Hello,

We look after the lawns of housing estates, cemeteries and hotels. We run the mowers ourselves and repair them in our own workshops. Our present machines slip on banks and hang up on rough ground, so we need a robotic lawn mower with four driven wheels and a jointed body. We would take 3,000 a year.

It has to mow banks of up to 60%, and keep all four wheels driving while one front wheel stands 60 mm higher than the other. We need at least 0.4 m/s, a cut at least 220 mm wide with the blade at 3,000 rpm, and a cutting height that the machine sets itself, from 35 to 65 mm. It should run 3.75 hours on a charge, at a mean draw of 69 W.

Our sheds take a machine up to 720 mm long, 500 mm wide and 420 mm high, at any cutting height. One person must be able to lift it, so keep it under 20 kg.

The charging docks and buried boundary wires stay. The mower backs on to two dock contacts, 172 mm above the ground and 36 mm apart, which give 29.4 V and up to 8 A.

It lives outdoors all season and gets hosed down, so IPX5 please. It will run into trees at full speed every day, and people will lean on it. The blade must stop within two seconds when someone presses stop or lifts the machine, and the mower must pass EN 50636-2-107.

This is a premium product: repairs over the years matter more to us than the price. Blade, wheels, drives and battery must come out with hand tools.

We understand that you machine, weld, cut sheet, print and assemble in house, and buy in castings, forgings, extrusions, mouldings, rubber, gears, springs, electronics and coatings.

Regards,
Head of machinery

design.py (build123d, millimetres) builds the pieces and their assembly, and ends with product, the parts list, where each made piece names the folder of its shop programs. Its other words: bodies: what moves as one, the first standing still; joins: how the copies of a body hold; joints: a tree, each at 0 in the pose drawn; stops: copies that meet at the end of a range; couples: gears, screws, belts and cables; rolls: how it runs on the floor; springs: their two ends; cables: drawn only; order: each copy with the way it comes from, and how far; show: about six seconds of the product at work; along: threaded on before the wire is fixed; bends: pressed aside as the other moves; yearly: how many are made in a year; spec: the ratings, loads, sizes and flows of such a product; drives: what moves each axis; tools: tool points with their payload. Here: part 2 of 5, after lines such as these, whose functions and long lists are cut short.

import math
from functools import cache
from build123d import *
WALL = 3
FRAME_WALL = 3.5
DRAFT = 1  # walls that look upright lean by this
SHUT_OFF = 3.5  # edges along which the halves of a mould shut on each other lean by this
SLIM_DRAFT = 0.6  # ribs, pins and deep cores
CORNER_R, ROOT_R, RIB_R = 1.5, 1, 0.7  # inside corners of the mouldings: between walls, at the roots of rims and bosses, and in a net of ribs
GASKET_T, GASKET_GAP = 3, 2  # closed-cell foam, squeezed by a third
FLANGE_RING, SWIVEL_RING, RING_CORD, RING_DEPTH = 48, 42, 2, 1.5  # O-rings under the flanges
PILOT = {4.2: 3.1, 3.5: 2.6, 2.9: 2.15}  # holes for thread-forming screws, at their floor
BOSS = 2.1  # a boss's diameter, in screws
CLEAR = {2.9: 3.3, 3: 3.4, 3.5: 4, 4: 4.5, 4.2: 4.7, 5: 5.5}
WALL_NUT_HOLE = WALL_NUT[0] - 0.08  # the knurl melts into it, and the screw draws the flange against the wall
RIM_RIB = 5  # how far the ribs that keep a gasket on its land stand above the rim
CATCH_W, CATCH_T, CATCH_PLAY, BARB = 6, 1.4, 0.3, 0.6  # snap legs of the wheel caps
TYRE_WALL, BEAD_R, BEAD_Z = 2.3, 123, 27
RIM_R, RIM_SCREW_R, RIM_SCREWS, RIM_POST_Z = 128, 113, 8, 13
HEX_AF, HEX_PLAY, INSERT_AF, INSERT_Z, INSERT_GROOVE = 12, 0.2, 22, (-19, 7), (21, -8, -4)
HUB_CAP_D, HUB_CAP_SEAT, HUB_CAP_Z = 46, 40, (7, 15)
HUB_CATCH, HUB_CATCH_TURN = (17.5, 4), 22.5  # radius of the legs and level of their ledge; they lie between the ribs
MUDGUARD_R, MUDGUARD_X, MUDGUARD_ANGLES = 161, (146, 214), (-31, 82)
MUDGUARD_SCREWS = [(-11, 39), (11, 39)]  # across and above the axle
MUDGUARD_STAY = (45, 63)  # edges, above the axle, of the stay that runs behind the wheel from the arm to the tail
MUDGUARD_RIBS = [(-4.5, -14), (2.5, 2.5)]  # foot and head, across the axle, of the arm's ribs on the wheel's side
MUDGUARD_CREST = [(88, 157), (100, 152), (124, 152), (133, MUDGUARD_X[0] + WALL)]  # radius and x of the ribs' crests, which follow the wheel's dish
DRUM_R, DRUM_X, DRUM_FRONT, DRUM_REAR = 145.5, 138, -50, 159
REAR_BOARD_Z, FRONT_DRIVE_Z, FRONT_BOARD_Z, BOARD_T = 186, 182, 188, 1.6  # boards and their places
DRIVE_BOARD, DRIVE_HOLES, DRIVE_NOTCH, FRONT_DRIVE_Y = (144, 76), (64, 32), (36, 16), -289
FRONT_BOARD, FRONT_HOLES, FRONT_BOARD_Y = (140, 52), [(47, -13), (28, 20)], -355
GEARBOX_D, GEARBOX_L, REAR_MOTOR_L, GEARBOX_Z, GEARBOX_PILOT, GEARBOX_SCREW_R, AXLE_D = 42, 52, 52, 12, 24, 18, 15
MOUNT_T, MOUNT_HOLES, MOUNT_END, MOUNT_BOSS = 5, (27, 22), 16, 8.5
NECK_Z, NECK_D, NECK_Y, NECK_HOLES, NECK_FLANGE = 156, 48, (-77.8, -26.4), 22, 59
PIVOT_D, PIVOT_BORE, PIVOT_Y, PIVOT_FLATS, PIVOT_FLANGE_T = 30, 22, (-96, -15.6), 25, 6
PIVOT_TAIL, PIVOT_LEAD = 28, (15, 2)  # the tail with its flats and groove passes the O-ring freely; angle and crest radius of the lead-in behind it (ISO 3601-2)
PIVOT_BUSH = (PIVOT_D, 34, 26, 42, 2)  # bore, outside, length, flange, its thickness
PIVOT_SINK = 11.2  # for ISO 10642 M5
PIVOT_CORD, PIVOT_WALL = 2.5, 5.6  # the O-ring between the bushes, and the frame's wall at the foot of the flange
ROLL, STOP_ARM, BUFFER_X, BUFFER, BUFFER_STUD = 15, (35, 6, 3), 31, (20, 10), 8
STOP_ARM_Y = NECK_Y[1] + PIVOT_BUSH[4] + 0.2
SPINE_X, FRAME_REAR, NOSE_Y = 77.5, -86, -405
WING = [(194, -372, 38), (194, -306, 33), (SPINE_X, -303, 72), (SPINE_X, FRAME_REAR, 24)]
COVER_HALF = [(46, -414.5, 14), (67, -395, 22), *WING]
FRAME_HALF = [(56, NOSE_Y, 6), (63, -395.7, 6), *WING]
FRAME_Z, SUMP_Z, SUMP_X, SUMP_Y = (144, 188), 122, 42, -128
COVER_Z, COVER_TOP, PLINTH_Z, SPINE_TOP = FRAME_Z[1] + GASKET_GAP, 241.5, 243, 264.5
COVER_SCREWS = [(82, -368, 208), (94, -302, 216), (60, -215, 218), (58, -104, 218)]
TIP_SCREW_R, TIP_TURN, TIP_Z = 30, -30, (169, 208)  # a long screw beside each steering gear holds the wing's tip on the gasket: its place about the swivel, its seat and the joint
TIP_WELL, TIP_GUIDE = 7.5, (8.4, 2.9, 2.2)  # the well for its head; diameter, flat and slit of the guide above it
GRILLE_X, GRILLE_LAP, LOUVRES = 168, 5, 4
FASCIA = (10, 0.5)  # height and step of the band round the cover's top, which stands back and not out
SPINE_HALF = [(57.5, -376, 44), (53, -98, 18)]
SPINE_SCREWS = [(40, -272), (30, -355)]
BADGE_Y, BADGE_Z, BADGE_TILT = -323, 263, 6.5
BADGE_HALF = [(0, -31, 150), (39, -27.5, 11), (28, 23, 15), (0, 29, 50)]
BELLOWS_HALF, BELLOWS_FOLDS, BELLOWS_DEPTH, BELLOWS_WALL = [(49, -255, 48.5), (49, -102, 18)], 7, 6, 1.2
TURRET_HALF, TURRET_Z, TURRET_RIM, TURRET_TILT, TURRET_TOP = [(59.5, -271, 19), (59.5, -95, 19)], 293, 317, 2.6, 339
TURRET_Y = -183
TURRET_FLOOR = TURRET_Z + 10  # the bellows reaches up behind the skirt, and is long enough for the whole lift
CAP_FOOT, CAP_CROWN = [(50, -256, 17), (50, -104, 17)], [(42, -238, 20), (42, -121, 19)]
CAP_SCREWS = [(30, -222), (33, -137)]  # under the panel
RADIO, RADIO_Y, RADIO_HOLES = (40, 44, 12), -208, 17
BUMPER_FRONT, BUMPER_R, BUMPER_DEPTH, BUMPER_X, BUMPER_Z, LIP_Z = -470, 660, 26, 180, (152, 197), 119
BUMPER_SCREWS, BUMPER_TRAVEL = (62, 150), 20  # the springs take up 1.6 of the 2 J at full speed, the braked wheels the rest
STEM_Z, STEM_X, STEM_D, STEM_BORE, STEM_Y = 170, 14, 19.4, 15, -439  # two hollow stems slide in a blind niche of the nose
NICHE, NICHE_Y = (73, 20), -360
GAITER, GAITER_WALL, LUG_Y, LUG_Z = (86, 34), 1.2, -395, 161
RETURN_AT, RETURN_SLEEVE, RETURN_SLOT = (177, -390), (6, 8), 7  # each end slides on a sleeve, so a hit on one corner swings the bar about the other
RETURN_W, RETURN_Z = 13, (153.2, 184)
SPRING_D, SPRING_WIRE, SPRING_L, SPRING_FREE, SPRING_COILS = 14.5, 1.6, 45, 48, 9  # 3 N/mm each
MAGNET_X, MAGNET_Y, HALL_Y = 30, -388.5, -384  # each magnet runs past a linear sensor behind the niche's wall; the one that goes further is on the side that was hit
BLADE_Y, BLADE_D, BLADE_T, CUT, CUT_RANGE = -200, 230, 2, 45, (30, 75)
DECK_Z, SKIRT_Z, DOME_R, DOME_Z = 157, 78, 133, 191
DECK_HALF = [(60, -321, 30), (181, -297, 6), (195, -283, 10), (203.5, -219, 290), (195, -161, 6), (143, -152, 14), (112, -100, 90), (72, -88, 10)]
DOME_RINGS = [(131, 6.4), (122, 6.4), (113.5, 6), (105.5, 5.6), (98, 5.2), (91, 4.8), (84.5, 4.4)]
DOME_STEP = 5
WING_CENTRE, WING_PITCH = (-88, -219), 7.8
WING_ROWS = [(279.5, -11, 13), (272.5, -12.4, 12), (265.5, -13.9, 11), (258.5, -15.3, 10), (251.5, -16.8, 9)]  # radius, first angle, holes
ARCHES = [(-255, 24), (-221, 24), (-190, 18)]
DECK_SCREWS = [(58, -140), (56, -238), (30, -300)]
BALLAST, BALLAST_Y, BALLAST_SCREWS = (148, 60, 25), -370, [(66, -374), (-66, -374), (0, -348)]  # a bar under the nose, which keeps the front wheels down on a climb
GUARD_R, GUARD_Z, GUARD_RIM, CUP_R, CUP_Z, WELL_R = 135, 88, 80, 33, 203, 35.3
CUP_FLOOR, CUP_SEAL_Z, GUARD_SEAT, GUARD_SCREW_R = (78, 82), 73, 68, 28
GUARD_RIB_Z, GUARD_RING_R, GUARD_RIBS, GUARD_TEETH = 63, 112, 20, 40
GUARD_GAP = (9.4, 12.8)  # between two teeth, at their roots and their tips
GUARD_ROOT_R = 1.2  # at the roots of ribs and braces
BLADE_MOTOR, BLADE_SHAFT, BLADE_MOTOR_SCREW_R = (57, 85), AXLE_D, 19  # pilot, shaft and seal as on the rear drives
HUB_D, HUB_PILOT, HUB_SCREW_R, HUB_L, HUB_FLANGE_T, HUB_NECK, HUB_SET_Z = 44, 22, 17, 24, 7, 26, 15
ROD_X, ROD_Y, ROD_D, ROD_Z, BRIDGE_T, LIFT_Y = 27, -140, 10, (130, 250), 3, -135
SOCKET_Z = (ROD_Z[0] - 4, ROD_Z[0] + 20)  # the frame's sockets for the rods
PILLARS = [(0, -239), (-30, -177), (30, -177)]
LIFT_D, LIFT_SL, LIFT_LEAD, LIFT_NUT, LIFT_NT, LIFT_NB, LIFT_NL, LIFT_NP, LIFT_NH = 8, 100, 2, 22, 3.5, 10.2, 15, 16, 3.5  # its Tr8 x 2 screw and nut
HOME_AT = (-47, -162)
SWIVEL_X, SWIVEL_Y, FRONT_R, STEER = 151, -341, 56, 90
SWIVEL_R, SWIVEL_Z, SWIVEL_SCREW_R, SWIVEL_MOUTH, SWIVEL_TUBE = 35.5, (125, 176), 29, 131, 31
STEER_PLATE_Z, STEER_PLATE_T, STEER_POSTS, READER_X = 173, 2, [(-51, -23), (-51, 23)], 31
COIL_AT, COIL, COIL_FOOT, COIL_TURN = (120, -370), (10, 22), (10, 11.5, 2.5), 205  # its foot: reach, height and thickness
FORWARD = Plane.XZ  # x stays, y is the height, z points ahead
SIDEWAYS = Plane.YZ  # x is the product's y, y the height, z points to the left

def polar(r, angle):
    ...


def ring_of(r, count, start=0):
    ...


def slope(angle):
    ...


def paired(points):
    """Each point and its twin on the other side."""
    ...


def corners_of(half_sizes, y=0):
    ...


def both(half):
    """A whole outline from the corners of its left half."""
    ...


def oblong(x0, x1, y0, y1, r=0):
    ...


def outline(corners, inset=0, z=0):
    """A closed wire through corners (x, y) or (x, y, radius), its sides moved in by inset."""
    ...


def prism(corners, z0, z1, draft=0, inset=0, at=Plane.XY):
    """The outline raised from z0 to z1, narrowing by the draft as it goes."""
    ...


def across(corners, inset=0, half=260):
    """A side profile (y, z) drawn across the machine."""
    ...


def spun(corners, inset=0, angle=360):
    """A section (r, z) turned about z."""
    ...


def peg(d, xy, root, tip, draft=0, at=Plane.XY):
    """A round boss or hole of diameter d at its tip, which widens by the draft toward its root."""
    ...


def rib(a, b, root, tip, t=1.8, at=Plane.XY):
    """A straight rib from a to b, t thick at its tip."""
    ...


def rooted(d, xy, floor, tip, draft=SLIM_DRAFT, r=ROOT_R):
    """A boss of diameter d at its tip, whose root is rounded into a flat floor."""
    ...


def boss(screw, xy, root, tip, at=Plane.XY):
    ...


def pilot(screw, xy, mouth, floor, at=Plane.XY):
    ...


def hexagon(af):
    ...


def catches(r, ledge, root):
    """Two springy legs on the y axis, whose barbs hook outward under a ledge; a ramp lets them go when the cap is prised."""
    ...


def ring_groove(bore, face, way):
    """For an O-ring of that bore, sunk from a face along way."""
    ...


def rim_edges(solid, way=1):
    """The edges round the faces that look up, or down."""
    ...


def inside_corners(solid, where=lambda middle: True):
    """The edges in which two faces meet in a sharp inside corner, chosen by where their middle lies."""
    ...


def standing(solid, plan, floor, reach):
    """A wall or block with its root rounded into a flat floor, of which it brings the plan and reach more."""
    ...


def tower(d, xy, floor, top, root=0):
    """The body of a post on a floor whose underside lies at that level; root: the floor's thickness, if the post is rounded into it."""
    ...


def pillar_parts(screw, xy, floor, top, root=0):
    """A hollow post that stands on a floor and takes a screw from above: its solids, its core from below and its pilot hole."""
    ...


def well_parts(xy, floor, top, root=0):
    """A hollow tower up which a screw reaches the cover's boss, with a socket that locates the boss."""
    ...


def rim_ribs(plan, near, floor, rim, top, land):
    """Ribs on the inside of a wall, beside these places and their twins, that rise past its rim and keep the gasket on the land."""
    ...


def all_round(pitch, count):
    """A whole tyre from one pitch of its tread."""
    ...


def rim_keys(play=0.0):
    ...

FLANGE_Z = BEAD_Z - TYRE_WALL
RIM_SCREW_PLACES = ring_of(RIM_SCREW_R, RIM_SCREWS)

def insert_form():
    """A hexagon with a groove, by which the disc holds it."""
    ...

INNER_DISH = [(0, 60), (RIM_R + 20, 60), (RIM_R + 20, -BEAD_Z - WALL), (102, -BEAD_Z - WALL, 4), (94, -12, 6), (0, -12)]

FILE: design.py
def make_inner_disc():
    places, tip = RIM_SCREW_PLACES, FLANGE_Z + 0.4  # rim and posts squeeze the tyre's flange
    with BuildPart() as disc:
        add(spun(INNER_DISH) & peg(2 * RIM_R - 0.6, (0, 0), 0, -31, 0.5))
        add([spun(INNER_DISH, WALL), peg(38, (0, 0), -14, 0)], mode=Mode.SUBTRACT)
        add(spun([(BEAD_R, -BEAD_Z - 1), (BEAD_R - 0.5, tip), (BEAD_R - 2.1, tip), (BEAD_R - 2.6, -BEAD_Z - 1)]))  # rim
        fillet(inside_corners(disc.part), ROOT_R)
        add(rim_keys())
        add([rooted(11.5, xy, -BEAD_Z, tip, 0.5) for xy in places])
        add([peg(7.3, xy, -31, RIM_POST_Z - WALL, 0.5) for xy in places] + [peg(7.7, xy, tip, RIM_POST_Z, 1.5) for xy in places], mode=Mode.SUBTRACT)
        add([peg(CLEAR[3.5], xy, RIM_POST_Z - 4, RIM_POST_Z + 1) for xy in places], mode=Mode.SUBTRACT)
    return disc.part


def make_wheel_insert():
    with BuildPart() as insert:
        add(insert_form())
        add(prism(hexagon(HEX_AF + HEX_PLAY), *INSERT_Z), mode=Mode.SUBTRACT)
    return insert.part


def make_hub_cap():
    (low, high), r, seat = HUB_CAP_Z, HUB_CAP_D / 2, HUB_CAP_SEAT / 2 - 0.2
    with BuildPart() as cap:
        add(spun([(0, high), (r - 0.1, high - 0.6, 1.5), (r, 12), (seat, 12, 0.8), (seat - 0.05, low + 2), (seat - 0.5, low + 1), (seat - 1.8, low + 1), (seat - 2, high - 2.4, ROOT_R), (0, high - 2)]))
        add(prism(oblong(-CATCH_W / 2 - 1, CATCH_W / 2 + 1, -r, r), low, 12), mode=Mode.SUBTRACT)
        add(catches(*HUB_CATCH, 12.3))
    return cap.part


MOUNT_PLAN = both([(34, -29, 7), (34, 27, 7), (17, 45.5, 6)])


def make_motor_mount(cast=False):
    """z runs outward from the tub's wall; cast gives it before it is drilled."""
    with BuildPart() as mount:
        add(prism(MOUNT_PLAN, 0, MOUNT_T, 2))
        add([peg(49.5, (0, 0), 1, MOUNT_END, 2), peg(27.6, (0, 0), 1, MOUNT_END + 5, 2), *[peg(10, xy, 1, MOUNT_BOSS, 3) for xy in corners_of(MOUNT_HOLES)]])
        add(peg(GEARBOX_D + 0.5, (0, 0), 0, GEARBOX_Z, 2.5), mode=Mode.SUBTRACT)
        add(ring_groove(FLANGE_RING, 0, 1), mode=Mode.SUBTRACT)
        if cast:
            add(peg(GEARBOX_PILOT - 2, (0, 0), GEARBOX_Z, MOUNT_END + 5, 3), mode=Mode.SUBTRACT)
        else:
            add([peg(GEARBOX_PILOT, (0, 0), 0, 30), *[peg(CLEAR[5], xy, 0, 12) for xy in corners_of(MOUNT_HOLES)], *[peg(4, xy, 0, 12) for xy in MUDGUARD_SCREWS],
                 *[peg(CLEAR[4], xy, GEARBOX_Z, 20) for xy in ring_of(GEARBOX_SCREW_R, 4, 45)]], mode=Mode.SUBTRACT)
    return mount.part


MUDGUARD_MID = sum(MUDGUARD_X) / 2
MUDGUARD_ARM_X = DRUM_X + MOUNT_T


def mudguard_room():
    return spun([(0, MUDGUARD_X[0] + WALL), (MUDGUARD_R - 4.4, MUDGUARD_X[0] + WALL, 2), (MUDGUARD_R - 3.2, MUDGUARD_X[1] + 1), (0, MUDGUARD_X[1] + 1)])


def mudguard_plan(step=0.0, grow=0.0):
    """The outline from above: a round nose, and an inboard flange that begins at the strap; step leans that edge."""
    (inner, outer), r, nose = MUDGUARD_X, MUDGUARD_R, MUDGUARD_R * math.sin(math.radians(MUDGUARD_ANGLES[0]))
    plan = [(nose, inner + 4, 31), (-18 - step, inner + 4), (-18, inner - 1), (r + 5, inner - 1), (r + 5, outer + 1), (nose, outer + 1, 32)]
    return prism(plan, 0, -r - 5, inset=-grow, at=Plane((0, 0, 0), x_dir=(1, 0, 0), z_dir=(0, -1, 0)))


def past_mudguard(end, draft, less=0.0):
    """What lies below the tail's edge, from the middle to that end."""
    return prism([(-200, -20), (200, -20), polar(200, 90 - MUDGUARD_ANGLES[1]), (0, 0), (-200, 0)], MUDGUARD_MID, end, -draft, less)


def mudguard_braces():
    """The stay, which lies in the plane of the flange, and the ribs on it and on the arm."""
    inner, r, (low, high) = MUDGUARD_X[0], MUDGUARD_R - 22, MUDGUARD_STAY
    crest = MUDGUARD_CREST[0][1]
    room = spun([(0, inner), (0, crest), *MUDGUARD_CREST, (r, inner + WALL), (r, inner)])
    lines = [*[((foot, 32), (head, r)) for foot, head in MUDGUARD_RIBS], *[((-16, y), (r, y)) for y in (low + 1.5, high - 1.5)]]
    stay = prism([(16, low), (r, low), (r, high), (8, high)], inner, inner + WALL)
    return [part & room for part in (stay, *[rib(a, b, inner + 0.3, crest + 1, 2) for a, b in lines])]


def make_mudguard_left():
    """About the axle: z is the product's x, y points up and x to the rear."""
    (inner, outer), r = MUDGUARD_X, MUDGUARD_R
    with BuildPart() as guard:
        add(spun([(r - 24, inner), (r - 1.4, inner, 4), (r, MUDGUARD_MID), (r - 0.8, outer), (r - 24, outer)]))
        add(mudguard_plan(), mode=Mode.INTERSECT)
        strap = spun([(r - 24, inner - 1), (r + 0.5, inner - 1, 4), (r + 1.6, MUDGUARD_MID), (r + 1, outer - 6), (r - 24, outer - 6)])
        add([strap & prism(oblong(-18, 2, 100, 170), MUDGUARD_MID, end, DRAFT) for end in (inner - 2, outer)])
        add([mudguard_room(), past_mudguard(inner - 2, SHUT_OFF), past_mudguard(outer + 2, DRAFT)], mode=Mode.SUBTRACT)
        arm = [(19, 31, 4), (19, 50, 20), (4, 75, 30), (4, r - 10), (-17.2, r - 10), (-17.2, 31, 4)]
        add(prism(arm, inner + 0.5, MUDGUARD_ARM_X, DRAFT))
        add([rib((x, 50), (x, r - 11), MUDGUARD_ARM_X + 1, DRUM_X + 1, 2) for x in (-15.8, 2.5)])
        add(mudguard_braces())
        add([peg(CLEAR[4], xy, inner + 2, DRUM_X, DRAFT) for xy in MUDGUARD_SCREWS], mode=Mode.SUBTRACT)
    return guard.part


def make_mudguard_right():
    with BuildPart() as guard:
        add(make_mudguard_left())
        mirror(about=Plane.XY, mode=Mode.REPLACE)
    return guard.part


# ---- Body joint; z points ahead
def make_neck(cast=False):
    """z = 0 on the tub's front wall."""
    front, rear = DRUM_FRONT - NECK_Y[0], DRUM_FRONT - NECK_Y[1]
    holes, half = corners_of((NECK_HOLES, NECK_HOLES)), NECK_FLANGE / 2
    with BuildPart() as neck:
        add(prism(oblong(-half, half, -half, half, 7), 0, 5, 2))
        add([peg(NECK_D - 1, (0, 0), 1, front, 1.2), peg(41.5, (0, 0), 1, rear, 1.2), *[peg(10, xy, 1, MOUNT_BOSS, 3) for xy in holes]])
        add(ring_groove(FLANGE_RING, 0, 1), mode=Mode.SUBTRACT)
        if cast:
            add([peg(PIVOT_BUSH[1] - 2.2, (0, 0), end, 0, 1.5) for end in (front, rear)], mode=Mode.SUBTRACT)
        else:
            add([spun([(0, rear), (PIVOT_BUSH[1] / 2, rear), (PIVOT_BUSH[1] / 2, front - 0.5), (PIVOT_BUSH[1] / 2 + 0.5, front), (0, front)]), *[peg(CLEAR[5], xy, 0, 10) for xy in holes]], mode=Mode.SUBTRACT)
    return neck.part


PIVOT_L = PIVOT_Y[1] - PIVOT_Y[0]
PIVOT_GROOVE = (26.6, 1.6, STOP_ARM_Y + STOP_ARM[2] + 0.1 - PIVOT_Y[0])  # for the circlip DIN 471: diameter, width, from the front end
PIVOT_FLAT_Z = STOP_ARM_Y - 0.1 - PIVOT_Y[0]
PIVOT_SEAT = PIVOT_D - 0.04
PIVOT_CREST_Z = PIVOT_FLAT_Z - (PIVOT_SEAT - PIVOT_TAIL) / 2 / slope(PIVOT_LEAD[0])
PIVOT_NOSE = 1.5  # length of the chamfer on the tail, at the lead-in's angle


def make_pivot_tube():
    """z runs to the rear from its front end."""
    r, tail, (groove, width, z), (angle, crest) = PIVOT_SEAT / 2, PIVOT_TAIL / 2, PIVOT_GROOVE, PIVOT_LEAD
    with BuildPart() as tube:
        add(spun([(PIVOT_BORE / 2, 0), (r, 0), (r, PIVOT_CREST_Z, crest), (tail, PIVOT_FLAT_Z), (tail, z), (groove / 2, z), (groove / 2, z + width), (tail, z + width),
                  (tail, PIVOT_L - PIVOT_NOSE), (tail - PIVOT_NOSE * slope(angle), PIVOT_L), (PIVOT_BORE / 2, PIVOT_L)]))
        add([prism(oblong(side * PIVOT_FLATS / 2, side * 20, -20, 20), PIVOT_FLAT_Z, PIVOT_L) for side in (1, -1)], mode=Mode.SUBTRACT)
    return tube.part


def make_pivot_flange():
    """z = 0 on the face toward the neck, in which the screws are sunk."""
    with BuildPart() as flange:
        with BuildSketch():
            RectangleRounded(NECK_FLANGE, NECK_FLANGE, 7)
            Circle(PIVOT_D / 2 + 0.1, mode=Mode.SUBTRACT)
        extrude(amount=PIVOT_FLANGE_T)
        with Locations(*down(corners_of((NECK_HOLES, NECK_HOLES)), 0)):
            CounterSinkHole(CLEAR[5] / 2, PIVOT_SINK / 2, counter_sink_angle=90)
    return flange.part


def make_stop_arm():
    reach, half, t = STOP_ARM
    with BuildPart() as arm:
        with BuildSketch():
            Circle(21)
            RectangleRounded(2 * reach + 0.6, 2 * half, 1)
            add(Face(Wire.make_circle(PIVOT_TAIL / 2 + 0.1)) & Face(outline(oblong(-PIVOT_FLATS / 2, PIVOT_FLATS / 2, -20, 20), -0.1)), mode=Mode.SUBTRACT)
        extrude(amount=t)
    return arm.part


# ---- Front frame and covers
COVER_PLAN, FRAME_PLAN, SPINE_PLAN = both(COVER_HALF), both(FRAME_HALF), both(SPINE_HALF)
COVER_SIDE = [(-440, 170), (-60, 170), (-60, COVER_TOP), (-330, COVER_TOP, 900), (-440, COVER_TOP - 110 * slope(10.5))]
SPINE_SIDE = [(-400, 200), (-60, 200), (-60, SPINE_TOP), (-312, SPINE_TOP, 600), (-400, SPINE_TOP - 88 * slope(10))]
SUMP_PLAN = oblong(-SUMP_X, SUMP_X, SUMP_Y, FRAME_REAR - 0.8, 6)
SIDES = [Location(), Rot(Z=180)]
SWIVELS = [Pos(SWIVEL_X, SWIVEL_Y), Pos(-SWIVEL_X, SWIVEL_Y) * Rot(Z=180)]
SENSOR_HOLE, SENSOR = 16, (10, 22, 6)  # Hall switch: from its face to its screw, and its size
HALL_X, HALL_Z, HOME_Z = NICHE[0] / 2 + FRAME_WALL + 0.7, STEM_Z - SENSOR[2] / 2, CUP_Z - FRAME_WALL + CUT_RANGE[0] - CUT - 11


def at_swivels(points):
    return [tuple((place * Pos(*xy)).position)[:2] for place in SWIVELS for xy in points]


BOARD_SEATS = [*[(x, y, FRONT_DRIVE_Z) for x, y in corners_of(DRIVE_HOLES, FRONT_DRIVE_Y)], *[(x, FRONT_BOARD_Y + y, FRONT_BOARD_Z) for x, y in paired(FRONT_HOLES)]]
FRAME_POSTS = [*[(3.5, (x, y), z) for x, y, z in BOARD_SEATS], *[(3.5, xy, STEER_PLATE_Z) for xy in at_swivels(STEER_POSTS)], (2.9, (HOME_AT[0], HOME_AT[1] + SENSOR_HOLE - 4), HOME_Z)]
TIP_PASSES = [polar(TIP_SCREW_R, way * TIP_TURN) for way in (1, -1)]  # about the swivel, whose housing and plate fit either side
TIP_SCREWS = paired([(SWIVEL_X + TIP_PASSES[0][0], SWIVEL_Y + TIP_PASSES[0][1])])
HALL_SCREWS = paired([(HALL_X + SENSOR_HOLE, HALL_Y)])
COIL_Z, COIL_TURNS = FRAME_Z[0] + FRAME_WALL + 0.5, (COIL_TURN, 180 - COIL_TURN)
COIL_SCREWS = paired([(COIL_AT[0] + polar(COIL_FOOT[0], COIL_TURN)[0], COIL_AT[1] + polar(COIL_FOOT[0], COIL_TURN)[1])])
LUG_PLAN = [(167, LUG_Y), (187.5, LUG_Y), (191.5, -360), (167, -360)]
GAITER_PLAN = oblong(-GAITER[0] / 2, GAITER[0] / 2, STEM_Z - GAITER[1] / 2, STEM_Z + GAITER[1] / 2, 9)
GAITER_CUFF = 3 + GAITER_WALL - 0.5  # the collars stretch the gaiter's cuffs a little


@cache
def frame_form(inset):
    with BuildPart() as form:
        add(prism(FRAME_PLAN, FRAME_Z[1], FRAME_Z[0] + inset, DRAFT, inset))
        fillet(form.edges().group_by(Axis.Z)[0], 4.5 - inset)
        add(prism(SUMP_PLAN, FRAME_Z[0] + 6, SUMP_Z + inset, DRAFT, inset))
        if inset > WALL:
            fillet(form.edges().group_by(Axis.Z)[0], CORNER_R)
    return form.part


def pivot_pad(less=0.0):
    """The frame's rear wall is thicker where the pivot's flange is bolted to it."""
    return prism(oblong(-33, 33, FRAME_REAR - PIVOT_WALL + less, FRAME_REAR - 2), SUMP_Z + 2, FRAME_Z[1], DRAFT)


def pivot_wall(z):
    return PIVOT_WALL - (z - SUMP_Z - 2) * slope(DRAFT) + 0.04


def frame_towers():
    floor = FRAME_Z[0]
    return [pillar_parts(d, xy, floor, top, FRAME_WALL) for d, xy, top in FRAME_POSTS], [well_parts((x, y), floor, z, FRAME_WALL) for x, y, z in paired(COVER_SCREWS)]


def tip_towers():
    """At each wing's tip a tower ends under the steering plate; on it stands the screw's guide, which is flat and open toward the gear."""
    (d, flat, slit), shoulder, top = TIP_GUIDE, TIP_Z[0] + WALL, TIP_Z[1]
    guide = rooted(d, (0, 0), shoulder, top) & prism(oblong(-flat, d, -d, d), shoulder, top, SLIM_DRAFT)
    guide -= prism(oblong(-d, 0, -slit / 2, slit / 2), shoulder, top, -SLIM_DRAFT)
    return [part for xy, turn in zip(TIP_SCREWS, (TIP_TURN, 180 - TIP_TURN))
            for part in (tower(TIP_WELL + 4, xy, FRAME_Z[0], shoulder, FRAME_WALL) - return_dents(0.1), Pos(*xy) * Rot(Z=turn) * guide)]


def lugs():
    """The hoods on the wings, into which the bumper's returns slide; in each a boss carries the sleeve."""
    hoods, half = [], RETURN_W / 2 + 1
    for side, (x, y) in zip((1, -1), paired([RETURN_AT])):
        plan = [(x - side * half, LUG_Y - 5), (x + side * half, LUG_Y - 5), (x + side * half, LUG_Y), (x + side * (half + 4), -361), (x - side * half, -361)]
        room = prism(plan, LUG_Z - 1, FRAME_Z[1] - WALL, 0.5, -0.2) - frame_form(0)
        hood = prism([(side * u, v) for u, v in LUG_PLAN], FRAME_Z[1], LUG_Z, DRAFT) - room
        hoods.append(hood + boss(3.5, (x, y), FRAME_Z[1] - 1, LUG_Z) + rib((x, y + 2), (x, -368), FRAME_Z[1] - 1, LUG_Z + 0.5, 2) - pilot(3.5, (x, y), LUG_Z, FRAME_Z[1] - WALL + 0.5))
    return hoods


def return_dents(grow=0.0):
    """The wings' corners make room for the tongues of the returns."""
    half = RETURN_W / 2 + 0.8
    return [prism(oblong(x - half, x + half, y + 6, y + BUMPER_TRAVEL + half + 0.3, 5), RETURN_Z[0] - 12, LUG_Z + 0.8 + grow, DRAFT, -0.3 - grow) for x, y in paired([RETURN_AT])]


def niche():
    """The blind niche in the nose, with a hollow spigot for each spring."""
    room = prism(oblong(-NICHE[0] / 2, NICHE[0] / 2, STEM_Z - NICHE[1] / 2, STEM_Z + NICHE[1] / 2, 4), -NICHE_Y, 10 - NOSE_Y, -0.5, at=FORWARD)
    d, places = SPRING_D - 2 * SPRING_WIRE - 1.4, paired([(STEM_X, STEM_Z)])
    return room - [peg(d, xy, -NICHE_Y - 1, 3 - NICHE_Y, 10, FORWARD) - peg(d - 4, xy, 4 - NICHE_Y, -NICHE_Y, 5, FORWARD) for xy in places]

def under_niche():
    """The pocket that cores the niche out from below, and the hole by which the niche drains and breathes."""
    low = STEM_Z - NICHE[1] / 2
    return prism(oblong(-NICHE[0] / 2, NICHE[0] / 2, NOSE_Y + 5, NICHE_Y, 3), FRAME_Z[0] - 1, low - FRAME_WALL, DRAFT) + peg(4, (0, NOSE_Y + 10), low - 5, low + 1, DRAFT)


FRAME_CORNERS = [
    lambda p: abs(p.X) < SUMP_X + 1 and ROD_Y - 10 < p.Y < FRAME_REAR - 6 and abs(p.Z - FRAME_Z[0]) < 0.01,  # under the floor, round the sump and the rods' sockets
    lambda p: abs(p.X) < NICHE[0] / 2 + 0.1 and NOSE_Y + 4 < p.Y < NICHE_Y + 0.1 and abs(p.Z - STEM_Z + NICHE[1] / 2 + FRAME_WALL) < 0.01,  # roof of the pocket under the niche
    lambda p: abs(p.Y - NICHE_Y) < 0.01 and abs(p.X) < 1 and abs(p.Z - STEM_Z) < NICHE[1] / 2 + 0.1,  # end of the niche
    lambda p: 6.5 < abs(abs(p.X) - RETURN_AT[0]) < 12 and p.Y < NICHE_Y and p.Y > RETURN_AT[1] and abs(p.Z - FRAME_Z[1] + WALL) < 0.01,  # roofs of the hoods
    lambda p: abs(abs(p.X) - RETURN_AT[0]) < 2 and LUG_Z + 5 < p.Z < FRAME_Z[1] - 8 and p.Y < RETURN_AT[1] + 20,  # both ends of the ribs in the hoods
]


def make_front_frame():
    floor, top = FRAME_Z[0] + FRAME_WALL, FRAME_Z[1]
    posts, wells = frame_towers()
    rods, coils, half = paired([(ROD_X, ROD_Y)]), paired([COIL_AT]), NICHE[0] / 2 + WALL
    housing = oblong(-half, half, NOSE_Y + 2.5, NICHE_Y + FRAME_WALL + 0.3, 1.5)  # round the niche
    with BuildPart() as frame:
        add(frame_form(0))
        add(lugs())
        add(return_dents(), mode=Mode.SUBTRACT)
        add(prism(oblong(-32, 32, FRAME_REAR - 4, FRAME_REAR), NECK_Z - 31, top))  # flat seat for the pivot's flange
        add(prism(GAITER_PLAN, -NOSE_Y - 1.5, 3 - NOSE_Y, DRAFT, GAITER_CUFF, FORWARD))  # collar for the gaiter
        add(frame_form(FRAME_WALL) - return_dents(WALL), mode=Mode.SUBTRACT)
        add([peg(2 * WELL_R + 5, (0, BLADE_Y), floor - 1, floor + 12, DRAFT),
             *[rib((x, -338), (x, y), floor - 1, floor + 9, 2) for x, y in paired([(14, -234)])], *[rib((x, -262), (x, SUMP_Y - 3), floor - 1, floor + 9, 2) for x in (-42.5, 42.5)]])
        fillet(inside_corners(frame.part, lambda p: abs(p.X) < 45 and NICHE_Y < p.Y < SUMP_Y and p.Z > floor - 0.1), RIB_R)
        add(standing(prism(housing, floor - 1, STEM_Z + NICHE[1] / 2 + FRAME_WALL, SLIM_DRAFT), housing, floor, 1))
        ribs = rim_ribs(FRAME_PLAN, [(70, -125), (70, -180), (72, -238), (128, -310), (183, -327), (45, -93)], floor - 1, top, top + RIM_RIB, FRAME_WALL)
        ribs += rim_ribs(FRAME_PLAN, [(100, -383), (150, -374)], floor - 1, top, COVER_Z - 0.3, FRAME_WALL)  # these stay under the grille's sill
        add([part & (frame_form(1) + prism(FRAME_PLAN, top, top + 10)) for part in ribs])
        add([pivot_pad(), *[peg(18, xy, floor - 1, SOCKET_Z[1], DRAFT) for xy in rods], *[peg(17, xy, floor - 1, SOCKET_Z[0], DRAFT) for xy in rods],
             *[rib((x, y + 6), (x, SUMP_Y + 2), floor - 1, SOCKET_Z[0], 2.6) for x, y in rods]])
        add([*[rooted(COIL[0] + 4.4, xy, floor, floor + 12, DRAFT) for xy in coils], *[rooted(BOSS * 4.2, xy, floor, floor + 14) for xy in paired(DECK_SCREWS) + BALLAST_SCREWS], *[rooted(BOSS * 2.9, xy, floor, HALL_Z) for xy in HALL_SCREWS],
             *[boss(2.9, xy, floor - 1, floor + 12) for xy in COIL_SCREWS]])
        add([solid for solids, _, _ in posts + wells for solid in solids])
        add([core for _, core, _ in posts + wells] + [pilot(4.2, xy, FRAME_Z[0], floor + 11.5) for xy in paired(DECK_SCREWS) + BALLAST_SCREWS], mode=Mode.SUBTRACT)
        add([hole for _, _, hole in posts] + [socket for _, _, (socket, _) in wells] + [pilot(2.9, xy, HALL_Z, floor + 2) for xy in HALL_SCREWS]
            + [peg(COIL[0] + 0.3, xy, floor + 12, floor, SLIM_DRAFT) for xy in coils] + [pilot(2.9, xy, floor + 12, floor + 1) for xy in COIL_SCREWS]
            + [peg(ROD_D + 0.1, xy, SOCKET_Z[1], ROD_Z[0]) for xy in rods]
            + [peg(2 * WELL_R, (0, BLADE_Y), floor + 12, FRAME_Z[0], DRAFT)], mode=Mode.SUBTRACT)
        add([hole for _, _, (_, hole) in wells] + [peg(CLEAR[5], xy, ROD_Z[0], SOCKET_Z[0], DRAFT) for xy in rods] + [peg(SWIVEL_TUBE + 1.7, xy, floor, FRAME_Z[0], DRAFT) for xy in at_swivels([(0, 0)])]
            + [peg(CLEAR[4], xy, floor, FRAME_Z[0], DRAFT) for xy in at_swivels(ring_of(SWIVEL_SCREW_R, 3))], mode=Mode.SUBTRACT)
        add(tip_towers())
        add([hole for xy in TIP_SCREWS for hole in (peg(TIP_WELL, xy, FRAME_Z[0], TIP_Z[0], SLIM_DRAFT), peg(CLEAR[3.5], xy, TIP_Z[1], TIP_Z[0], SLIM_DRAFT))], mode=Mode.SUBTRACT)
        ends = -FRAME_REAR - 2, 7 - FRAME_REAR
        add(FORWARD * (Pos(0, NECK_Z) * ring_groove(FLANGE_RING, -FRAME_REAR, 1)), mode=Mode.SUBTRACT)
        add([peg(PIVOT_D + 8, (0, NECK_Z), *ends, DRAFT, FORWARD), *[peg(WALL_NUT_HOLE, xy, *ends, at=FORWARD) for xy in corners_of((NECK_HOLES, NECK_HOLES), NECK_Z)]], mode=Mode.SUBTRACT)
        add([niche(), under_niche()], mode=Mode.SUBTRACT)
        for corner in FRAME_CORNERS:
            fillet(inside_corners(frame.part, corner), RIB_R)
    return frame.part


def make_ballast():
    (w, length, t), top = BALLAST, FRAME_Z[0]
    with BuildPart() as ballast:
        add(prism(oblong(-w / 2, w / 2, BALLAST_Y - length / 2, BALLAST_Y + length / 2), top - t, top))
        chamfer(ballast.edges(), 1)
        add([peg(CLEAR[4.2], xy, top - t, top) for xy in BALLAST_SCREWS], mode=Mode.SUBTRACT)
        add([peg(10.5, xy, top - t, top - WALL) for xy in BALLAST_SCREWS], mode=Mode.SUBTRACT)  # for the heads and the driver
        add(peg(10, (0, NOSE_Y + 14), top - t, top), mode=Mode.SUBTRACT)  # the bumper's niche drains and breathes through this
    return ballast.part


def make_front_gasket():
    with BuildPart() as gasket:
        add(prism(FRAME_PLAN, 0, GASKET_T))
        add(prism(FRAME_PLAN, 0, GASKET_T, inset=FRAME_WALL), mode=Mode.SUBTRACT)
    return gasket.part


@cache
def cover_form(inset):
    """The T cover's outside, or with inset its room."""
    with BuildPart() as form:
        add(prism(COVER_PLAN, COVER_Z, 250, 1.5, max(inset, FASCIA[1])))
        add(across(COVER_SIDE, inset), mode=Mode.INTERSECT)
        fillet(rim_edges(form.part), 3.8 - inset)
        if not inset:
            add(prism(COVER_PLAN, COVER_Z, 250, 1.5) & across(COVER_SIDE, FASCIA[0]))
        add(prism(SPINE_PLAN, 220, PLINTH_Z - inset, 3, inset - 2.6))
    return form.part


def cover_mouth():
    """The opening under the visor, in which the grille stands."""
    return prism(oblong(-GRILLE_X, GRILLE_X, -430, -368), COVER_Z - 1, 240, 3, -1) & across(COVER_SIDE, FASCIA[0])


def make_front_cover():
    screws = [*[(4.2, (x, y), z) for x, y, z in paired(COVER_SCREWS)], *[(3.5, xy, TIP_Z[1]) for xy in TIP_SCREWS]]
    with BuildPart() as cover:
        add(cover_form(0))
        add([cover_form(WALL), cover_mouth()], mode=Mode.SUBTRACT)
        add([boss(d, xy, 245, z) & across(COVER_SIDE, 1) for d, xy, z in screws])
        fillet(inside_corners(cover.part, lambda p: any(math.dist((p.X, p.Y), xy) < 6 for _, xy, _ in screws)), RIB_R)
        fillet(inside_corners(cover.part, lambda p: abs(p.X) < 1 and p.Y < BLADE_Y and p.Z > COVER_TOP - 10), RIB_R)  # round the plinth, outside and inside
        add([pilot(d, xy, z, z + 15) for d, xy, z in screws], mode=Mode.SUBTRACT)
        add([peg(PILOT[d] - 0.4, xy, z + 14, COVER_TOP, 0.5) & across(COVER_SIDE, WALL) for d, xy, z in screws], mode=Mode.SUBTRACT)
        add(prism(oblong(-48, 48, -254, -105, 12), PLINTH_Z - 4, PLINTH_Z), mode=Mode.SUBTRACT)
        add([peg(CLEAR[3.5], xy, PLINTH_Z - 4, PLINTH_Z) for xy in paired(SPINE_SCREWS)], mode=Mode.SUBTRACT)
        add(prism(COVER_PLAN, 215, 245, inset=5.5) - [prism(COVER_PLAN, 214, 246, inset=6.5), across(COVER_SIDE, 0.5)], mode=Mode.SUBTRACT)  # seam line round the top
        add([prism(oblong(x - 1, x + 1, SWIVEL_Y - 3, SWIVEL_Y + 3), 230, 250, -DRAFT) - across(COVER_SIDE, 1) for x in (-187, 187)], mode=Mode.SUBTRACT)  # notches at the wing tips
    return cover.part


def grille_plan(front, back):
    """A strip along the grille's face, between two distances ahead of it."""
    line = both([(-188, -367), (-58, -390), (-50, -398)])
    return [(x, y - front) for x, y in line] + [(x, y - back) for x, y in reversed(line)]


def make_grille():
    def bar(z, half, ahead, x0, x1):
        return prism(grille_plan(ahead, -1), z - 6, z + 6) & prism(oblong(x0, x1, z - half, z + half), 360, 412, SLIM_DRAFT, at=FORWARD)

    sill = bar(COVER_Z + 1.2, 1.7, 12, -GRILLE_X - 0.7, GRILLE_X + 0.7) & prism(FRAME_PLAN, COVER_Z, COVER_Z + 5)
    with BuildPart() as grille:
        add(prism(grille_plan(0.2, -2.6), COVER_Z, 240, 0.5))
        add(cover_form(WALL + 0.1), mode=Mode.INTERSECT)
        add(prism(oblong(-GRILLE_X - GRILLE_LAP, GRILLE_X + GRILLE_LAP, -430, -350), COVER_Z, 240, SLIM_DRAFT), mode=Mode.INTERSECT)  # its ends stop short of where the cover would thin them
        add([sill, bar(COVER_Z + 5, 1.6, 7, -49, 49),
             *[bar(COVER_Z + 8 + 5.5 * k, 1.3, 2.6, side * 62, side * 156) for k in range(LOUVRES) for side in (1, -1)]])
        fillet(inside_corners(grille.part, lambda p: abs(p.X) < 1 or COVER_Z + 2 < p.Z < COVER_Z + 3), RIB_R - 0.2)  # roots of the sill and the bar
    return grille.part


BELLOWS_PLAN, BADGE_PLAN = both(BELLOWS_HALF), both(BADGE_HALF)
CUFF = BELLOWS_DEPTH + BELLOWS_WALL - 0.2  # the collars stretch the bellows' cuffs a little
BADGE_AT = Pos(0, BADGE_Y, BADGE_Z) * Rot(X=BADGE_TILT)


@cache
def spine_form(inset):
    with BuildPart() as form:
        add(prism(SPINE_PLAN, PLINTH_Z, 270, 2, inset))
        add(across(SPINE_SIDE, inset), mode=Mode.INTERSECT)
        fillet(rim_edges(form.part), 3.2 - inset)
        add(BADGE_AT * prism(BADGE_PLAN, -9, 1.5 - inset, 15, inset - 5.5))
    return form.part


def make_spine_cover():
    with BuildPart() as cover:
        add(spine_form(0))
        add(spine_form(2.5), mode=Mode.SUBTRACT)
        add([prism(BELLOWS_PLAN, SPINE_TOP - 1, SPINE_TOP + 4, DRAFT, CUFF), *[boss(3.5, xy, 270, PLINTH_Z) & across(SPINE_SIDE, 1) for xy in paired(SPINE_SCREWS)]])
        add([prism(BELLOWS_PLAN, SPINE_TOP - 4, SPINE_TOP + 4, DRAFT, CUFF + 1.8), *[pilot(3.5, xy, PLINTH_Z, SPINE_TOP) & across(SPINE_SIDE, 2.4) for xy in paired(SPINE_SCREWS)]], mode=Mode.SUBTRACT)
    return cover.part


def make_badge():
    with BuildPart() as badge:
        add(prism(BADGE_PLAN, 0, WALL, 2))
        fillet(badge.edges().group_by(Axis.Z)[-1], 2)
    return badge.part


def concertina(plan, height, folds, depth, cuff, inset=0):
    """A solid whose side runs in and out in folds, between two plain cuffs."""
    pitch = (height - 2 * cuff) / folds
    levels = [(0, depth), *[(cuff + pitch * k / 2, 0 if k % 2 else depth) for k in range(2 * folds + 1)], (height, depth)]
    core = depth + inset + 1
    path = outline(plan, core)
    across_wall = Plane(path @ 0, x_dir=(path % 0).cross(Axis.Z.direction), z_dir=-(path % 0))
    section = across_wall * Face(outline([(0, 0), *[(core - step - inset, z) for z, step in levels], (0, height)]))
    return prism(plan, 0, height, inset=core) + Solid.sweep(section, path)


BELLOWS_H = TURRET_FLOOR - SPINE_TOP


def bellows_form(inset):
    return concertina(BELLOWS_PLAN, BELLOWS_H, BELLOWS_FOLDS, BELLOWS_DEPTH - 1.5 * bool(inset), 2.5, inset + 1.5 * bool(inset))


def make_bellows():
    with BuildPart() as bellows:
        add(bellows_form(0))
        add(bellows_form(BELLOWS_WALL), mode=Mode.SUBTRACT)
    return bellows.part


TURRET_PLAN = both(TURRET_HALF)
TURRET_SEAM = Pos(0, TURRET_Y, TURRET_RIM) * Rot(X=TURRET_TILT)


def above_seam(by=0.0):
    return TURRET_SEAM * prism(oblong(-200, 200, -200, 200), by, 100)


def turret_form(inset):
    with BuildPart() as form:
        add(prism(TURRET_PLAN, 330, TURRET_FLOOR + inset if inset else TURRET_Z, 1.5, inset - 0.3))
        fillet(form.edges().group_by(Axis.Z)[0], CORNER_R)
    return form.part


CAP_POST_Z = 322
RADIO_SCREWS = paired([(RADIO_HOLES, RADIO_Y)])


def make_turret():
    floor = TURRET_FLOOR + 2.5
    with BuildPart() as turret:
        add(turret_form(0))
        add([turret_form(2.5), above_seam(-GASKET_GAP), prism(TURRET_PLAN, TURRET_Z - 1, TURRET_FLOOR, DRAFT, 2.7)], mode=Mode.SUBTRACT)
        fillet(inside_corners(turret.part), CORNER_R)
        add(prism(BELLOWS_PLAN, TURRET_FLOOR + 1, TURRET_FLOOR - 4, DRAFT, CUFF) - prism(BELLOWS_PLAN, TURRET_FLOOR + 2, TURRET_FLOOR - 5, -DRAFT, CUFF + 1.5))
        fillet(inside_corners(turret.part), 0.6)
        for x, y in ((50, -235), (50, -183), (50, -131), (22, -262), (22, -104)):
            seam = TURRET_RIM + (y + math.copysign(6, y - TURRET_Y) * (x < 50) - TURRET_Y) * slope(TURRET_TILT)
            add(rim_ribs(TURRET_PLAN, [(x, y)], floor - 1, seam - GASKET_GAP, seam + 1, 3.6))
        add([*[boss(3.5, xy, floor - 1, CAP_POST_Z) for xy in paired(CAP_SCREWS)], *[boss(2.9, xy, floor - 1, floor + 9) for xy in RADIO_SCREWS]])
        fillet(inside_corners(turret.part, lambda p: abs(p.X) < 45 and abs(p.Y - TURRET_Y) < 60), ROOT_R)
        add([*[pilot(3.5, xy, CAP_POST_Z, floor + 1) for xy in paired(CAP_SCREWS)], *[pilot(2.9, xy, floor + 9, floor) for xy in RADIO_SCREWS],
             prism(oblong(-25, 25, -181, -112.5, 3), TURRET_FLOOR, floor), *[peg(CLEAR[4], xy, TURRET_FLOOR, floor) for xy in PILLARS]], mode=Mode.SUBTRACT)
    return turret.part


def make_turret_gasket():
    with BuildPart() as gasket:
        add(prism(TURRET_PLAN, 0, GASKET_T, inset=0.1))
        add(prism(TURRET_PLAN, 0, GASKET_T, inset=3.6), mode=Mode.SUBTRACT)
    return gasket.part


CAP_LOW = TURRET_TOP - 24


@cache
def cap_form(inset):
    """The turret's cap without its ribs: a rim on the tilted seam, and a slope up to the panel."""
    with BuildPart() as form:
        add(prism(TURRET_PLAN, 305, 335, 1.5, inset - 0.4))
        add(above_seam(4 - inset), mode=Mode.SUBTRACT)
        fillet(rim_edges(form.part), 3 - inset)
        add(Solid.make_loft([outline(both(CAP_FOOT), inset - 0.5, CAP_LOW), outline(both(CAP_CROWN), inset * 0.7 - 1.5, TURRET_TOP - 1.5 - inset)], ruled=True))
    return form.part


def make_turret_cap():
    seat, screws = TURRET_TOP - 1.5, paired(CAP_SCREWS)
    ribbed = Solid.make_loft([outline(both(CAP_FOOT), -2, CAP_LOW), outline(both(CAP_CROWN), -2.4, seat - 0.6)], ruled=True)
    lines = [((x, y0), (x, y1)) for x in range(-24, 25, 8) for y0, y1 in ((-262, -236), (-123, -98))] + [((side * 40, y), (side * 56, y)) for y in range(-224, -130, 8) for side in (1, -1)]
    lines += [((side * 30, y - way * 4), (side * x, y + way * reach)) for y, way in ((-226, -1), (-133, 1)) for x, reach in ((45, 32), (56, 16)) for side in (1, -1)]
    with BuildPart() as cap:
        add(cap_form(0))
        fillet(inside_corners(cap.part), ROOT_R)
        add([rib(a, b, CAP_LOW + 1, TURRET_TOP, 1.6) & ribbed for a, b in lines])
        add([cap_form(2.5), TURRET_SEAM * prism(oblong(-200, 200, -200, 200), -30, 0)], mode=Mode.SUBTRACT)
        fillet(inside_corners(cap.part, lambda p: abs(p.Z - seat + 2.5) < 0.01), ROOT_R)
        add([rooted(11.5, xy, seat - 2.5, CAP_POST_Z - 1.5, DRAFT) for xy in screws])
        add([peg(7.4, xy, seat, CAP_POST_Z + 2.5, DRAFT) for xy in screws] + [peg(7.6, xy, CAP_POST_Z - 2, CAP_POST_Z, 5) for xy in screws], mode=Mode.SUBTRACT)
        add([peg(CLEAR[3.5], xy, CAP_POST_Z - 1, CAP_POST_Z + 3) for xy in screws], mode=Mode.SUBTRACT)
    return cap.part


def make_turret_panel():
    with BuildPart() as panel:
        add(prism(both(CAP_CROWN), 0, 1.5, inset=0.5))
    return panel.part


# ---- Bumper
BUMPER_CENTRE = BUMPER_FRONT + BUMPER_R
BUMPER_BACK = BUMPER_R - BUMPER_DEPTH
BUMPER_MID = sum(BUMPER_Z) / 2
BUMPER_PLAN = both([(BUMPER_X + 2, -410), (BUMPER_X - 15, -480)])


def bowed(section, inset=0):
    """A section (radius, z) swept along the bumper's bow."""
    return Pos(0, BUMPER_CENTRE) * Rot(Z=-120) * Solid.revolve(Plane.XZ * Face(outline(section, inset)), 60, Axis.Z)


def on_bow(x, r):
    """How far ahead the bow of that radius lies at x."""
    return math.sqrt(r * r - x * x) - BUMPER_CENTRE


@cache
def bumper_form(inset):
    """The bar's outside, or with inset its room, drawn on below its lower edge."""
    high = BUMPER_Z[1]
    with BuildPart() as form:
        add(bowed(oblong(BUMPER_BACK - 20, BUMPER_R, LIP_Z, high + 9), inset))
        add(prism(BUMPER_PLAN, 130, high + 20, inset=inset), mode=Mode.INTERSECT)
        add(across([(-400, 120), (-400, high + 0.8), (-490, high - 0.6), (-490, 120)], inset), mode=Mode.INTERSECT)
        fillet([e for e in form.edges() if e.center().Z > BUMPER_Z[0] and math.hypot(e.center().X, e.center().Y - BUMPER_CENTRE) > BUMPER_BACK - 6], 5.5 - inset)
    return form.part


def behind_bumper(by=0.0):
    return bowed(oblong(BUMPER_BACK - 110, BUMPER_BACK + by, 60, 260))


def below_bumper():
    return across([(-400, 100), (-400, BUMPER_Z[0] - 0.8), (-490, BUMPER_Z[0] + 0.2), (-490, 100)])


def make_bumper():
    low, high = BUMPER_Z
    places, r = paired([(x, BUMPER_MID) for x in BUMPER_SCREWS]), BUMPER_R
    lip = [(r - 1, low + 3), (r - 1, low), (r - 2.5, low - 1.5), (r - 11, LIP_Z - 1), (r - 14, LIP_Z - 1), (r - 5.3, low - 0.5), (r - 2.5, low + 3)]
    with BuildPart() as bumper:
        add(bumper_form(0))
        add([bumper_form(WALL), below_bumper()], mode=Mode.SUBTRACT)
        add(bowed(lip) & prism(both([(94, LIP_Z, 14), (122, low - 5, 12), (140, low - 1), (140, low + 4)]), 420, 480, at=FORWARD))
        add([boss(4.2, xy, 475, 415, FORWARD) & bumper_form(WALL / 2) for xy in places]
            + [rib((x, low + 6), (x, high), 475, on_bow(x, BUMPER_BACK) + 3, 1.4, FORWARD) & bumper_form(WALL / 2) for x in (-110, -15, 15, 110)])
        add([behind_bumper(), *[pilot(4.2, (x, z), on_bow(x, BUMPER_BACK) - 2, on_bow(x, BUMPER_R) - 4.5, FORWARD) for x, z in places]], mode=Mode.SUBTRACT)
    return bumper.part


STEM_END, SPRING_SEAT, MAGNET_END = BUMPER_TRAVEL - NICHE_Y, SPRING_L - NICHE_Y, -MAGNET_Y


def carrier_seat(x):
    return on_bow(x, BUMPER_BACK) - 5


def return_slots(low):
    """The springs hold the rear end of each slot against its sleeve."""
    rear = RETURN_AT[1] + RETURN_SLEEVE[0] / 2
    front = rear - RETURN_SLEEVE[0] - BUMPER_TRAVEL - 0.6
    return [prism(oblong(x - RETURN_SLOT / 2, x + RETURN_SLOT / 2, front, rear, 3.2), LUG_Z + 0.5, low, -SLIM_DRAFT) for x, _ in paired([RETURN_AT])]


def carrier_cores(grow=0.0):
    """What is cored out from the carrier's front: the pad, the roots of the stems and the pegs of the magnets."""
    return [prism(GAITER_PLAN, 447, WALL - STEM_Y - grow, DRAFT, 1.5 - grow, FORWARD), *[peg(STEM_BORE + 2 * grow, xy, 447, SPRING_SEAT + WALL - grow, 0.5, FORWARD) for xy in paired([(STEM_X, STEM_Z)])],
            *[peg(4.4 + 2 * grow, xy, 447, MAGNET_END + 5.5 - grow, 0.5, FORWARD) for xy in paired([(MAGNET_X, STEM_Z)])]]


def make_bumper_carrier():
    low, high, half = BUMPER_Z[0] + 1, BUMPER_Z[1] - 5, RETURN_W / 2
    stems, magnets, places = paired([(STEM_X, STEM_Z)]), paired([(MAGNET_X, STEM_Z)]), paired([(x, BUMPER_MID) for x in BUMPER_SCREWS])
    behind = behind_bumper()
    with BuildPart() as carrier:
        add(bowed([(BUMPER_BACK, low), (BUMPER_BACK - 8, low + 0.2), (BUMPER_BACK - 8, low + 2.4), (BUMPER_BACK - WALL, low + 2.6),
                   (BUMPER_BACK - WALL, high - 2.6), (BUMPER_BACK - 8, high - 2.4), (BUMPER_BACK - 8, high - 0.2), (BUMPER_BACK, high)]))
        add(prism(oblong(1 - BUMPER_X, BUMPER_X - 1, 140, 210), 480, 380, 0.5, at=FORWARD), mode=Mode.INTERSECT)
        add([behind_bumper(-WALL) & prism(oblong(side * 162, side * 200, 140, 210), 380, 430, DRAFT, at=FORWARD) for side in (1, -1)], mode=Mode.SUBTRACT)
        add(prism(GAITER_PLAN, -STEM_Y, 420, -DRAFT, -1.5, FORWARD), mode=Mode.SUBTRACT)
        for x, y in paired([RETURN_AT]):  # the returns: open channels on a tongue
            channel = prism(oblong(x - half + 2, x + half - 2, LUG_Z - 0.1, high), 380, 424, 0.5, -0.3, FORWARD) & behind_bumper(-WALL)
            add((prism(oblong(x - half, x + half, *RETURN_Z), 424, 1 - LUG_Y, 0.5, at=FORWARD) & behind) - channel)
            add(prism(oblong(x - half, x + half, RETURN_Z[0], LUG_Z), 424, -y - half + 0.3, 0.5, at=FORWARD) & prism(oblong(x - half, x + half, -430, y + half - 0.3, half - 0.5), 150, 170) & behind)
        add([prism(GAITER_PLAN, 446, -STEM_Y, DRAFT, -1, FORWARD) & behind, *[peg(10, (x, z), 446, carrier_seat(x), DRAFT, FORWARD) & behind for x, z in places]])
        add([prism(GAITER_PLAN, 1 - STEM_Y, -STEM_Y - 3, DRAFT, GAITER_CUFF, FORWARD) - prism(GAITER_PLAN, 2 - STEM_Y, -STEM_Y - 4, -DRAFT, 5.5, FORWARD),
             *[peg(STEM_D, xy, 1 - STEM_Y, STEM_END, 0.5, FORWARD) for xy in stems], *[peg(8.6, xy, 1 - STEM_Y, MAGNET_END, 0.5, FORWARD) for xy in magnets],
             rib(*magnets, 1 - STEM_Y, SPRING_SEAT + 1, 2, FORWARD)])
        add([*carrier_cores(), *return_slots(low - 1), *[peg(STEM_BORE, xy, STEM_END, SPRING_SEAT, 0.5, FORWARD) for xy in stems], *[peg(6.1, xy, MAGNET_END, MAGNET_END + 3, at=FORWARD) for xy in magnets],
             *[peg(CLEAR[4.2], (x, z), 446, carrier_seat(x) - 1, 0.5, FORWARD) for x, z in places]], mode=Mode.SUBTRACT)
        fillet(inside_corners(carrier.part, lambda p: abs(p.X) < MAGNET_X + 6 and abs(p.Z - STEM_Z) < STEM_D / 2 + 1 and STEM_Y - 0.1 < p.Y < 1 - SPRING_SEAT), RIB_R)  # roots and floors of the stems
        fillet(inside_corners(carrier.part, lambda p: (p.Z > high - 3 or GAITER[0] / 2 + 7 < abs(p.X) and p.Z < low + 3) and abs(p.X) < RETURN_AT[0] - RETURN_W), ROOT_R)  # roots of the flanges
        fillet(inside_corners(carrier.part, lambda p: abs(abs(p.X) - RETURN_AT[0]) < half - 1.3 and p.Z > LUG_Z - 1), RIB_R)  # in the returns' channels
        fillet(inside_corners(carrier.part, lambda p: 0 < RETURN_AT[0] - half + 1 - abs(p.X) < 2 and LUG_Z < p.Z < RETURN_Z[1] - 1), RIB_R)  # and beside them
    return carrier.part


GAITER_L = NOSE_Y - STEM_Y  # it keeps dirt from the stems, and seals nothing


def gaiter_form(inset):
    return concertina(GAITER_PLAN, GAITER_L, 3, 3, 3, inset)


def make_bumper_gaiter():
    with BuildPart() as gaiter:
        add(gaiter_form(0))
        add(gaiter_form(GAITER_WALL), mode=Mode.SUBTRACT)
    return gaiter.part


def make_bumper_spring():
    with BuildPart() as spring:
        add(spun(oblong(SPRING_D / 2 - SPRING_WIRE, SPRING_D / 2, 0, SPRING_L)))
    return spring.part


# ---- Deck and cutting unit
DECK_PLAN = both(DECK_HALF)
WIPER_D, WIPER_T = 92, 1.5
TROUGH_Z = FRAME_Z[0]


@cache
def deck_form(inset):
    """Wings and dome, less the trough in which the frame lies."""
    with BuildPart() as form:
        add(prism(DECK_PLAN, SKIRT_Z, DECK_Z - inset, DRAFT, inset - 0.5))
        fillet(form.edges().group_by(Axis.Z)[-1], 3.4 - inset)
        dome = spun([(0, 100), (DOME_R + 12, 100), (DOME_R + 12, DECK_Z - 0.5), (DOME_R + 1.5, DECK_Z + 0.5, 5), (DOME_R - 3, DOME_Z - 5, 9), (70, DOME_Z + 1), (0, DOME_Z + 1)], inset)
        add(Pos(0, BLADE_Y) * dome & prism(DECK_PLAN, 150, 200, DRAFT, inset + 1.2))
        add(prism(both([*WING[:-1], (SPINE_X, -60)]), TROUGH_Z - inset, 200, -DRAFT, -0.8 - inset), mode=Mode.SUBTRACT)
    return form.part


def deck_reliefs():
    """What is cut from below: the arches of the comb, and the skirt everywhere but at the wings' sides."""
    low = SKIRT_Z - 1
    arches = [prism([(y - w / 2 - 1, low), (y + w / 2 + 1, low), (y + w / 2 - 1, 107, w / 2 - 2), (y - w / 2 + 1, 107, w / 2 - 2)], side * 188, side * 210, at=SIDEWAYS) for y, w in ARCHES for side in (1, -1)]
    corners = [prism([(-330, low), (-279, low), (-281, 128, 8), (-330, 130)], side * 172, side * 210, at=SIDEWAYS) for side in (1, -1)]
    return [*arches, *corners, prism(both([(176, -340), (184, -284), (184, -172), (178, -140), (178, -70)]), low, TROUGH_Z - WALL, 3)]


def deck_holes():
    holes = []
    for r, d in DOME_RINGS:
        for k in range(-12, 13):
            x, y = polar(r, k * DOME_STEP)
            if x - d / 2 > SPINE_X + 4.5 and math.dist((x, BLADE_Y + y), (149.5, -232)) < 67.5 - d / 2 + 99 * (y > -32) and y < 94:
                holes += [peg(d - 0.6, xy, 200, DECK_Z + 6, SLIM_DRAFT) for xy in paired([(x, BLADE_Y + y)])]
    for r, first, count in WING_ROWS:
        for k in range(count):
            x, y = polar(r, first + math.degrees(k * WING_PITCH / r))
            holes += [peg(min(5.4, 3 + 0.4 * (count - 1 - k)), xy, DECK_Z + 1, DECK_Z - WALL - 1) for xy in paired([(WING_CENTRE[0] + x, WING_CENTRE[1] + y)])]
    return holes


@cache
def make_deck():
    low = TROUGH_Z - WALL
    with BuildPart() as deck:
        add(deck_form(0))
        add(deck_form(WALL), mode=Mode.SUBTRACT)
        add(deck_reliefs(), mode=Mode.SUBTRACT)
        add([peg(WIPER_D + 0.5, (0, BLADE_Y), TROUGH_Z, TROUGH_Z - WIPER_T + 0.3), prism(oblong(-SUMP_X - 1, SUMP_X + 1, ROD_Y - 10, -70, 6), low, TROUGH_Z),
             *[peg(CLEAR[4.2], xy, low, TROUGH_Z) for xy in paired(DECK_SCREWS)], *[peg(11, xy, low, TROUGH_Z) for xy in paired(COVER_SCREWS[1:])],  # for the driver
             *[peg(2 * SWIVEL_R + 3, xy, low, TROUGH_Z) for xy in at_swivels([(0, 0)])]], mode=Mode.SUBTRACT)
        add([peg(2 * WELL_R + 3, (0, BLADE_Y), low, TROUGH_Z), *deck_holes()], mode=Mode.SUBTRACT, clean=False)
    return deck.part


def make_cup_wiper():
    with BuildPart() as wiper:
        with BuildSketch():
            Circle(WIPER_D / 2)
            Circle(CUP_R + 0.2, mode=Mode.SUBTRACT)  # the cup widens upward, and stretches it at every height
        extrude(amount=WIPER_T)
    return wiper.part


GUARD_SCREWS, BLADE_MOTOR_SCREWS = ring_of(GUARD_SCREW_R, 4), ring_of(BLADE_MOTOR_SCREW_R, 4, 45)
GUARD_TIP = CUT - 3  # the comb runs all round the blade and reaches below it

def guard_pitch():
    """One rib of the disc and its teeth; each tooth's brace stands on the ring rib and keeps it out of the blade's circle."""
    low, sleeve, step = GUARD_Z - WALL, CUP_R + 0.3, 360 / GUARD_TEETH
    turns = [step * (k + 0.5) for k in range(GUARD_TEETH // GUARD_RIBS)]
    section = [(HUB_D / 2 + 0.5, GUARD_SEAT), (sleeve, GUARD_SEAT), (sleeve + 0.35, GUARD_Z), (GUARD_R - 0.15, GUARD_Z, 3), (GUARD_R, GUARD_RIM), (GUARD_R - 0.4, GUARD_TIP), (GUARD_R - 2.6, GUARD_TIP),
               (GUARD_R - 3.1, low), (GUARD_RING_R + 1.4, low), (GUARD_RING_R + 1, GUARD_RIB_Z), (GUARD_RING_R - 1, GUARD_RIB_Z), (GUARD_RING_R - 1.4, low),
               (sleeve + 3.4, low), (sleeve + 3, GUARD_RIB_Z), (HUB_D / 2 + 0.6, GUARD_RIB_Z)]
    slant = [(GUARD_RING_R, low + 1), (GUARD_R, low + 1), (GUARD_R, CUT + 1), (GUARD_R - 2, CUT + 1), (GUARD_R - 12, GUARD_RIB_Z - 3), (GUARD_RING_R + 3, GUARD_RIB_Z), (GUARD_RING_R, GUARD_RIB_Z)]
    brace = rib((GUARD_RING_R - 1, 0), (GUARD_R - 1.5, 0), low + 1, CUT, 1.6) & prism(slant, -5, 5, at=FORWARD)
    gap = prism(both([(GUARD_GAP[1] / 2, GUARD_TIP - 1), (GUARD_GAP[0] / 2, GUARD_RIM, CORNER_R)]), GUARD_R - 6, GUARD_R + 2, at=SIDEWAYS)
    with BuildPart() as pitch:
        add(spun(section, angle=360 / GUARD_RIBS))
        add([rib(polar(sleeve + 1.5, turns[0]), polar(GUARD_RING_R, turns[0]), low + 1, GUARD_RIB_Z, 2.2), *[Rot(Z=turn) * brace for turn in turns]])
        fillet(inside_corners(pitch.part, lambda p: math.hypot(p.X, p.Y) > sleeve + 1 and p.Z > CUT + 3), GUARD_ROOT_R)
        add([Rot(Z=step * k) * gap for k in range(len(turns) + 1)], mode=Mode.SUBTRACT)
    return Rot(Z=-turns[0]) * pitch.part


def make_blade_guard():
    """About the blade's axis: a ribbed disc with a sunk hub, which is screwed to the cup's feet."""
    with BuildPart() as guard:
        add(all_round(guard_pitch(), GUARD_RIBS))
        add([peg(CLEAR[5], xy, GUARD_SEAT, GUARD_RIB_Z) for xy in GUARD_SCREWS], mode=Mode.SUBTRACT)
        add([peg(7, xy, GUARD_Z, GUARD_Z - WALL) for xy in ring_of(CUP_R + 11, GUARD_RIBS, 180 / GUARD_RIBS)], mode=Mode.SUBTRACT)  # the blade draws air down along the cup through these
    return guard.part


def from_blade(points):
    return [(x, y - BLADE_Y) for x, y in points]


CUP_PLAN = both([(7, -47, 6), (42, -24, 20), (42, 28), (53, 32, 5), (53, 44, 5), (39, 50), (39, 72, 9), (10, 79, 6)])
NUT_SCREWS = [(0, LIFT_Y + way * LIFT_NP / 2) for way in (1, -1)]


def cup_room():
    return peg(2 * (CUP_R - FRAME_WALL), (0, 0), CUP_Z, CUP_FLOOR[1], DRAFT)
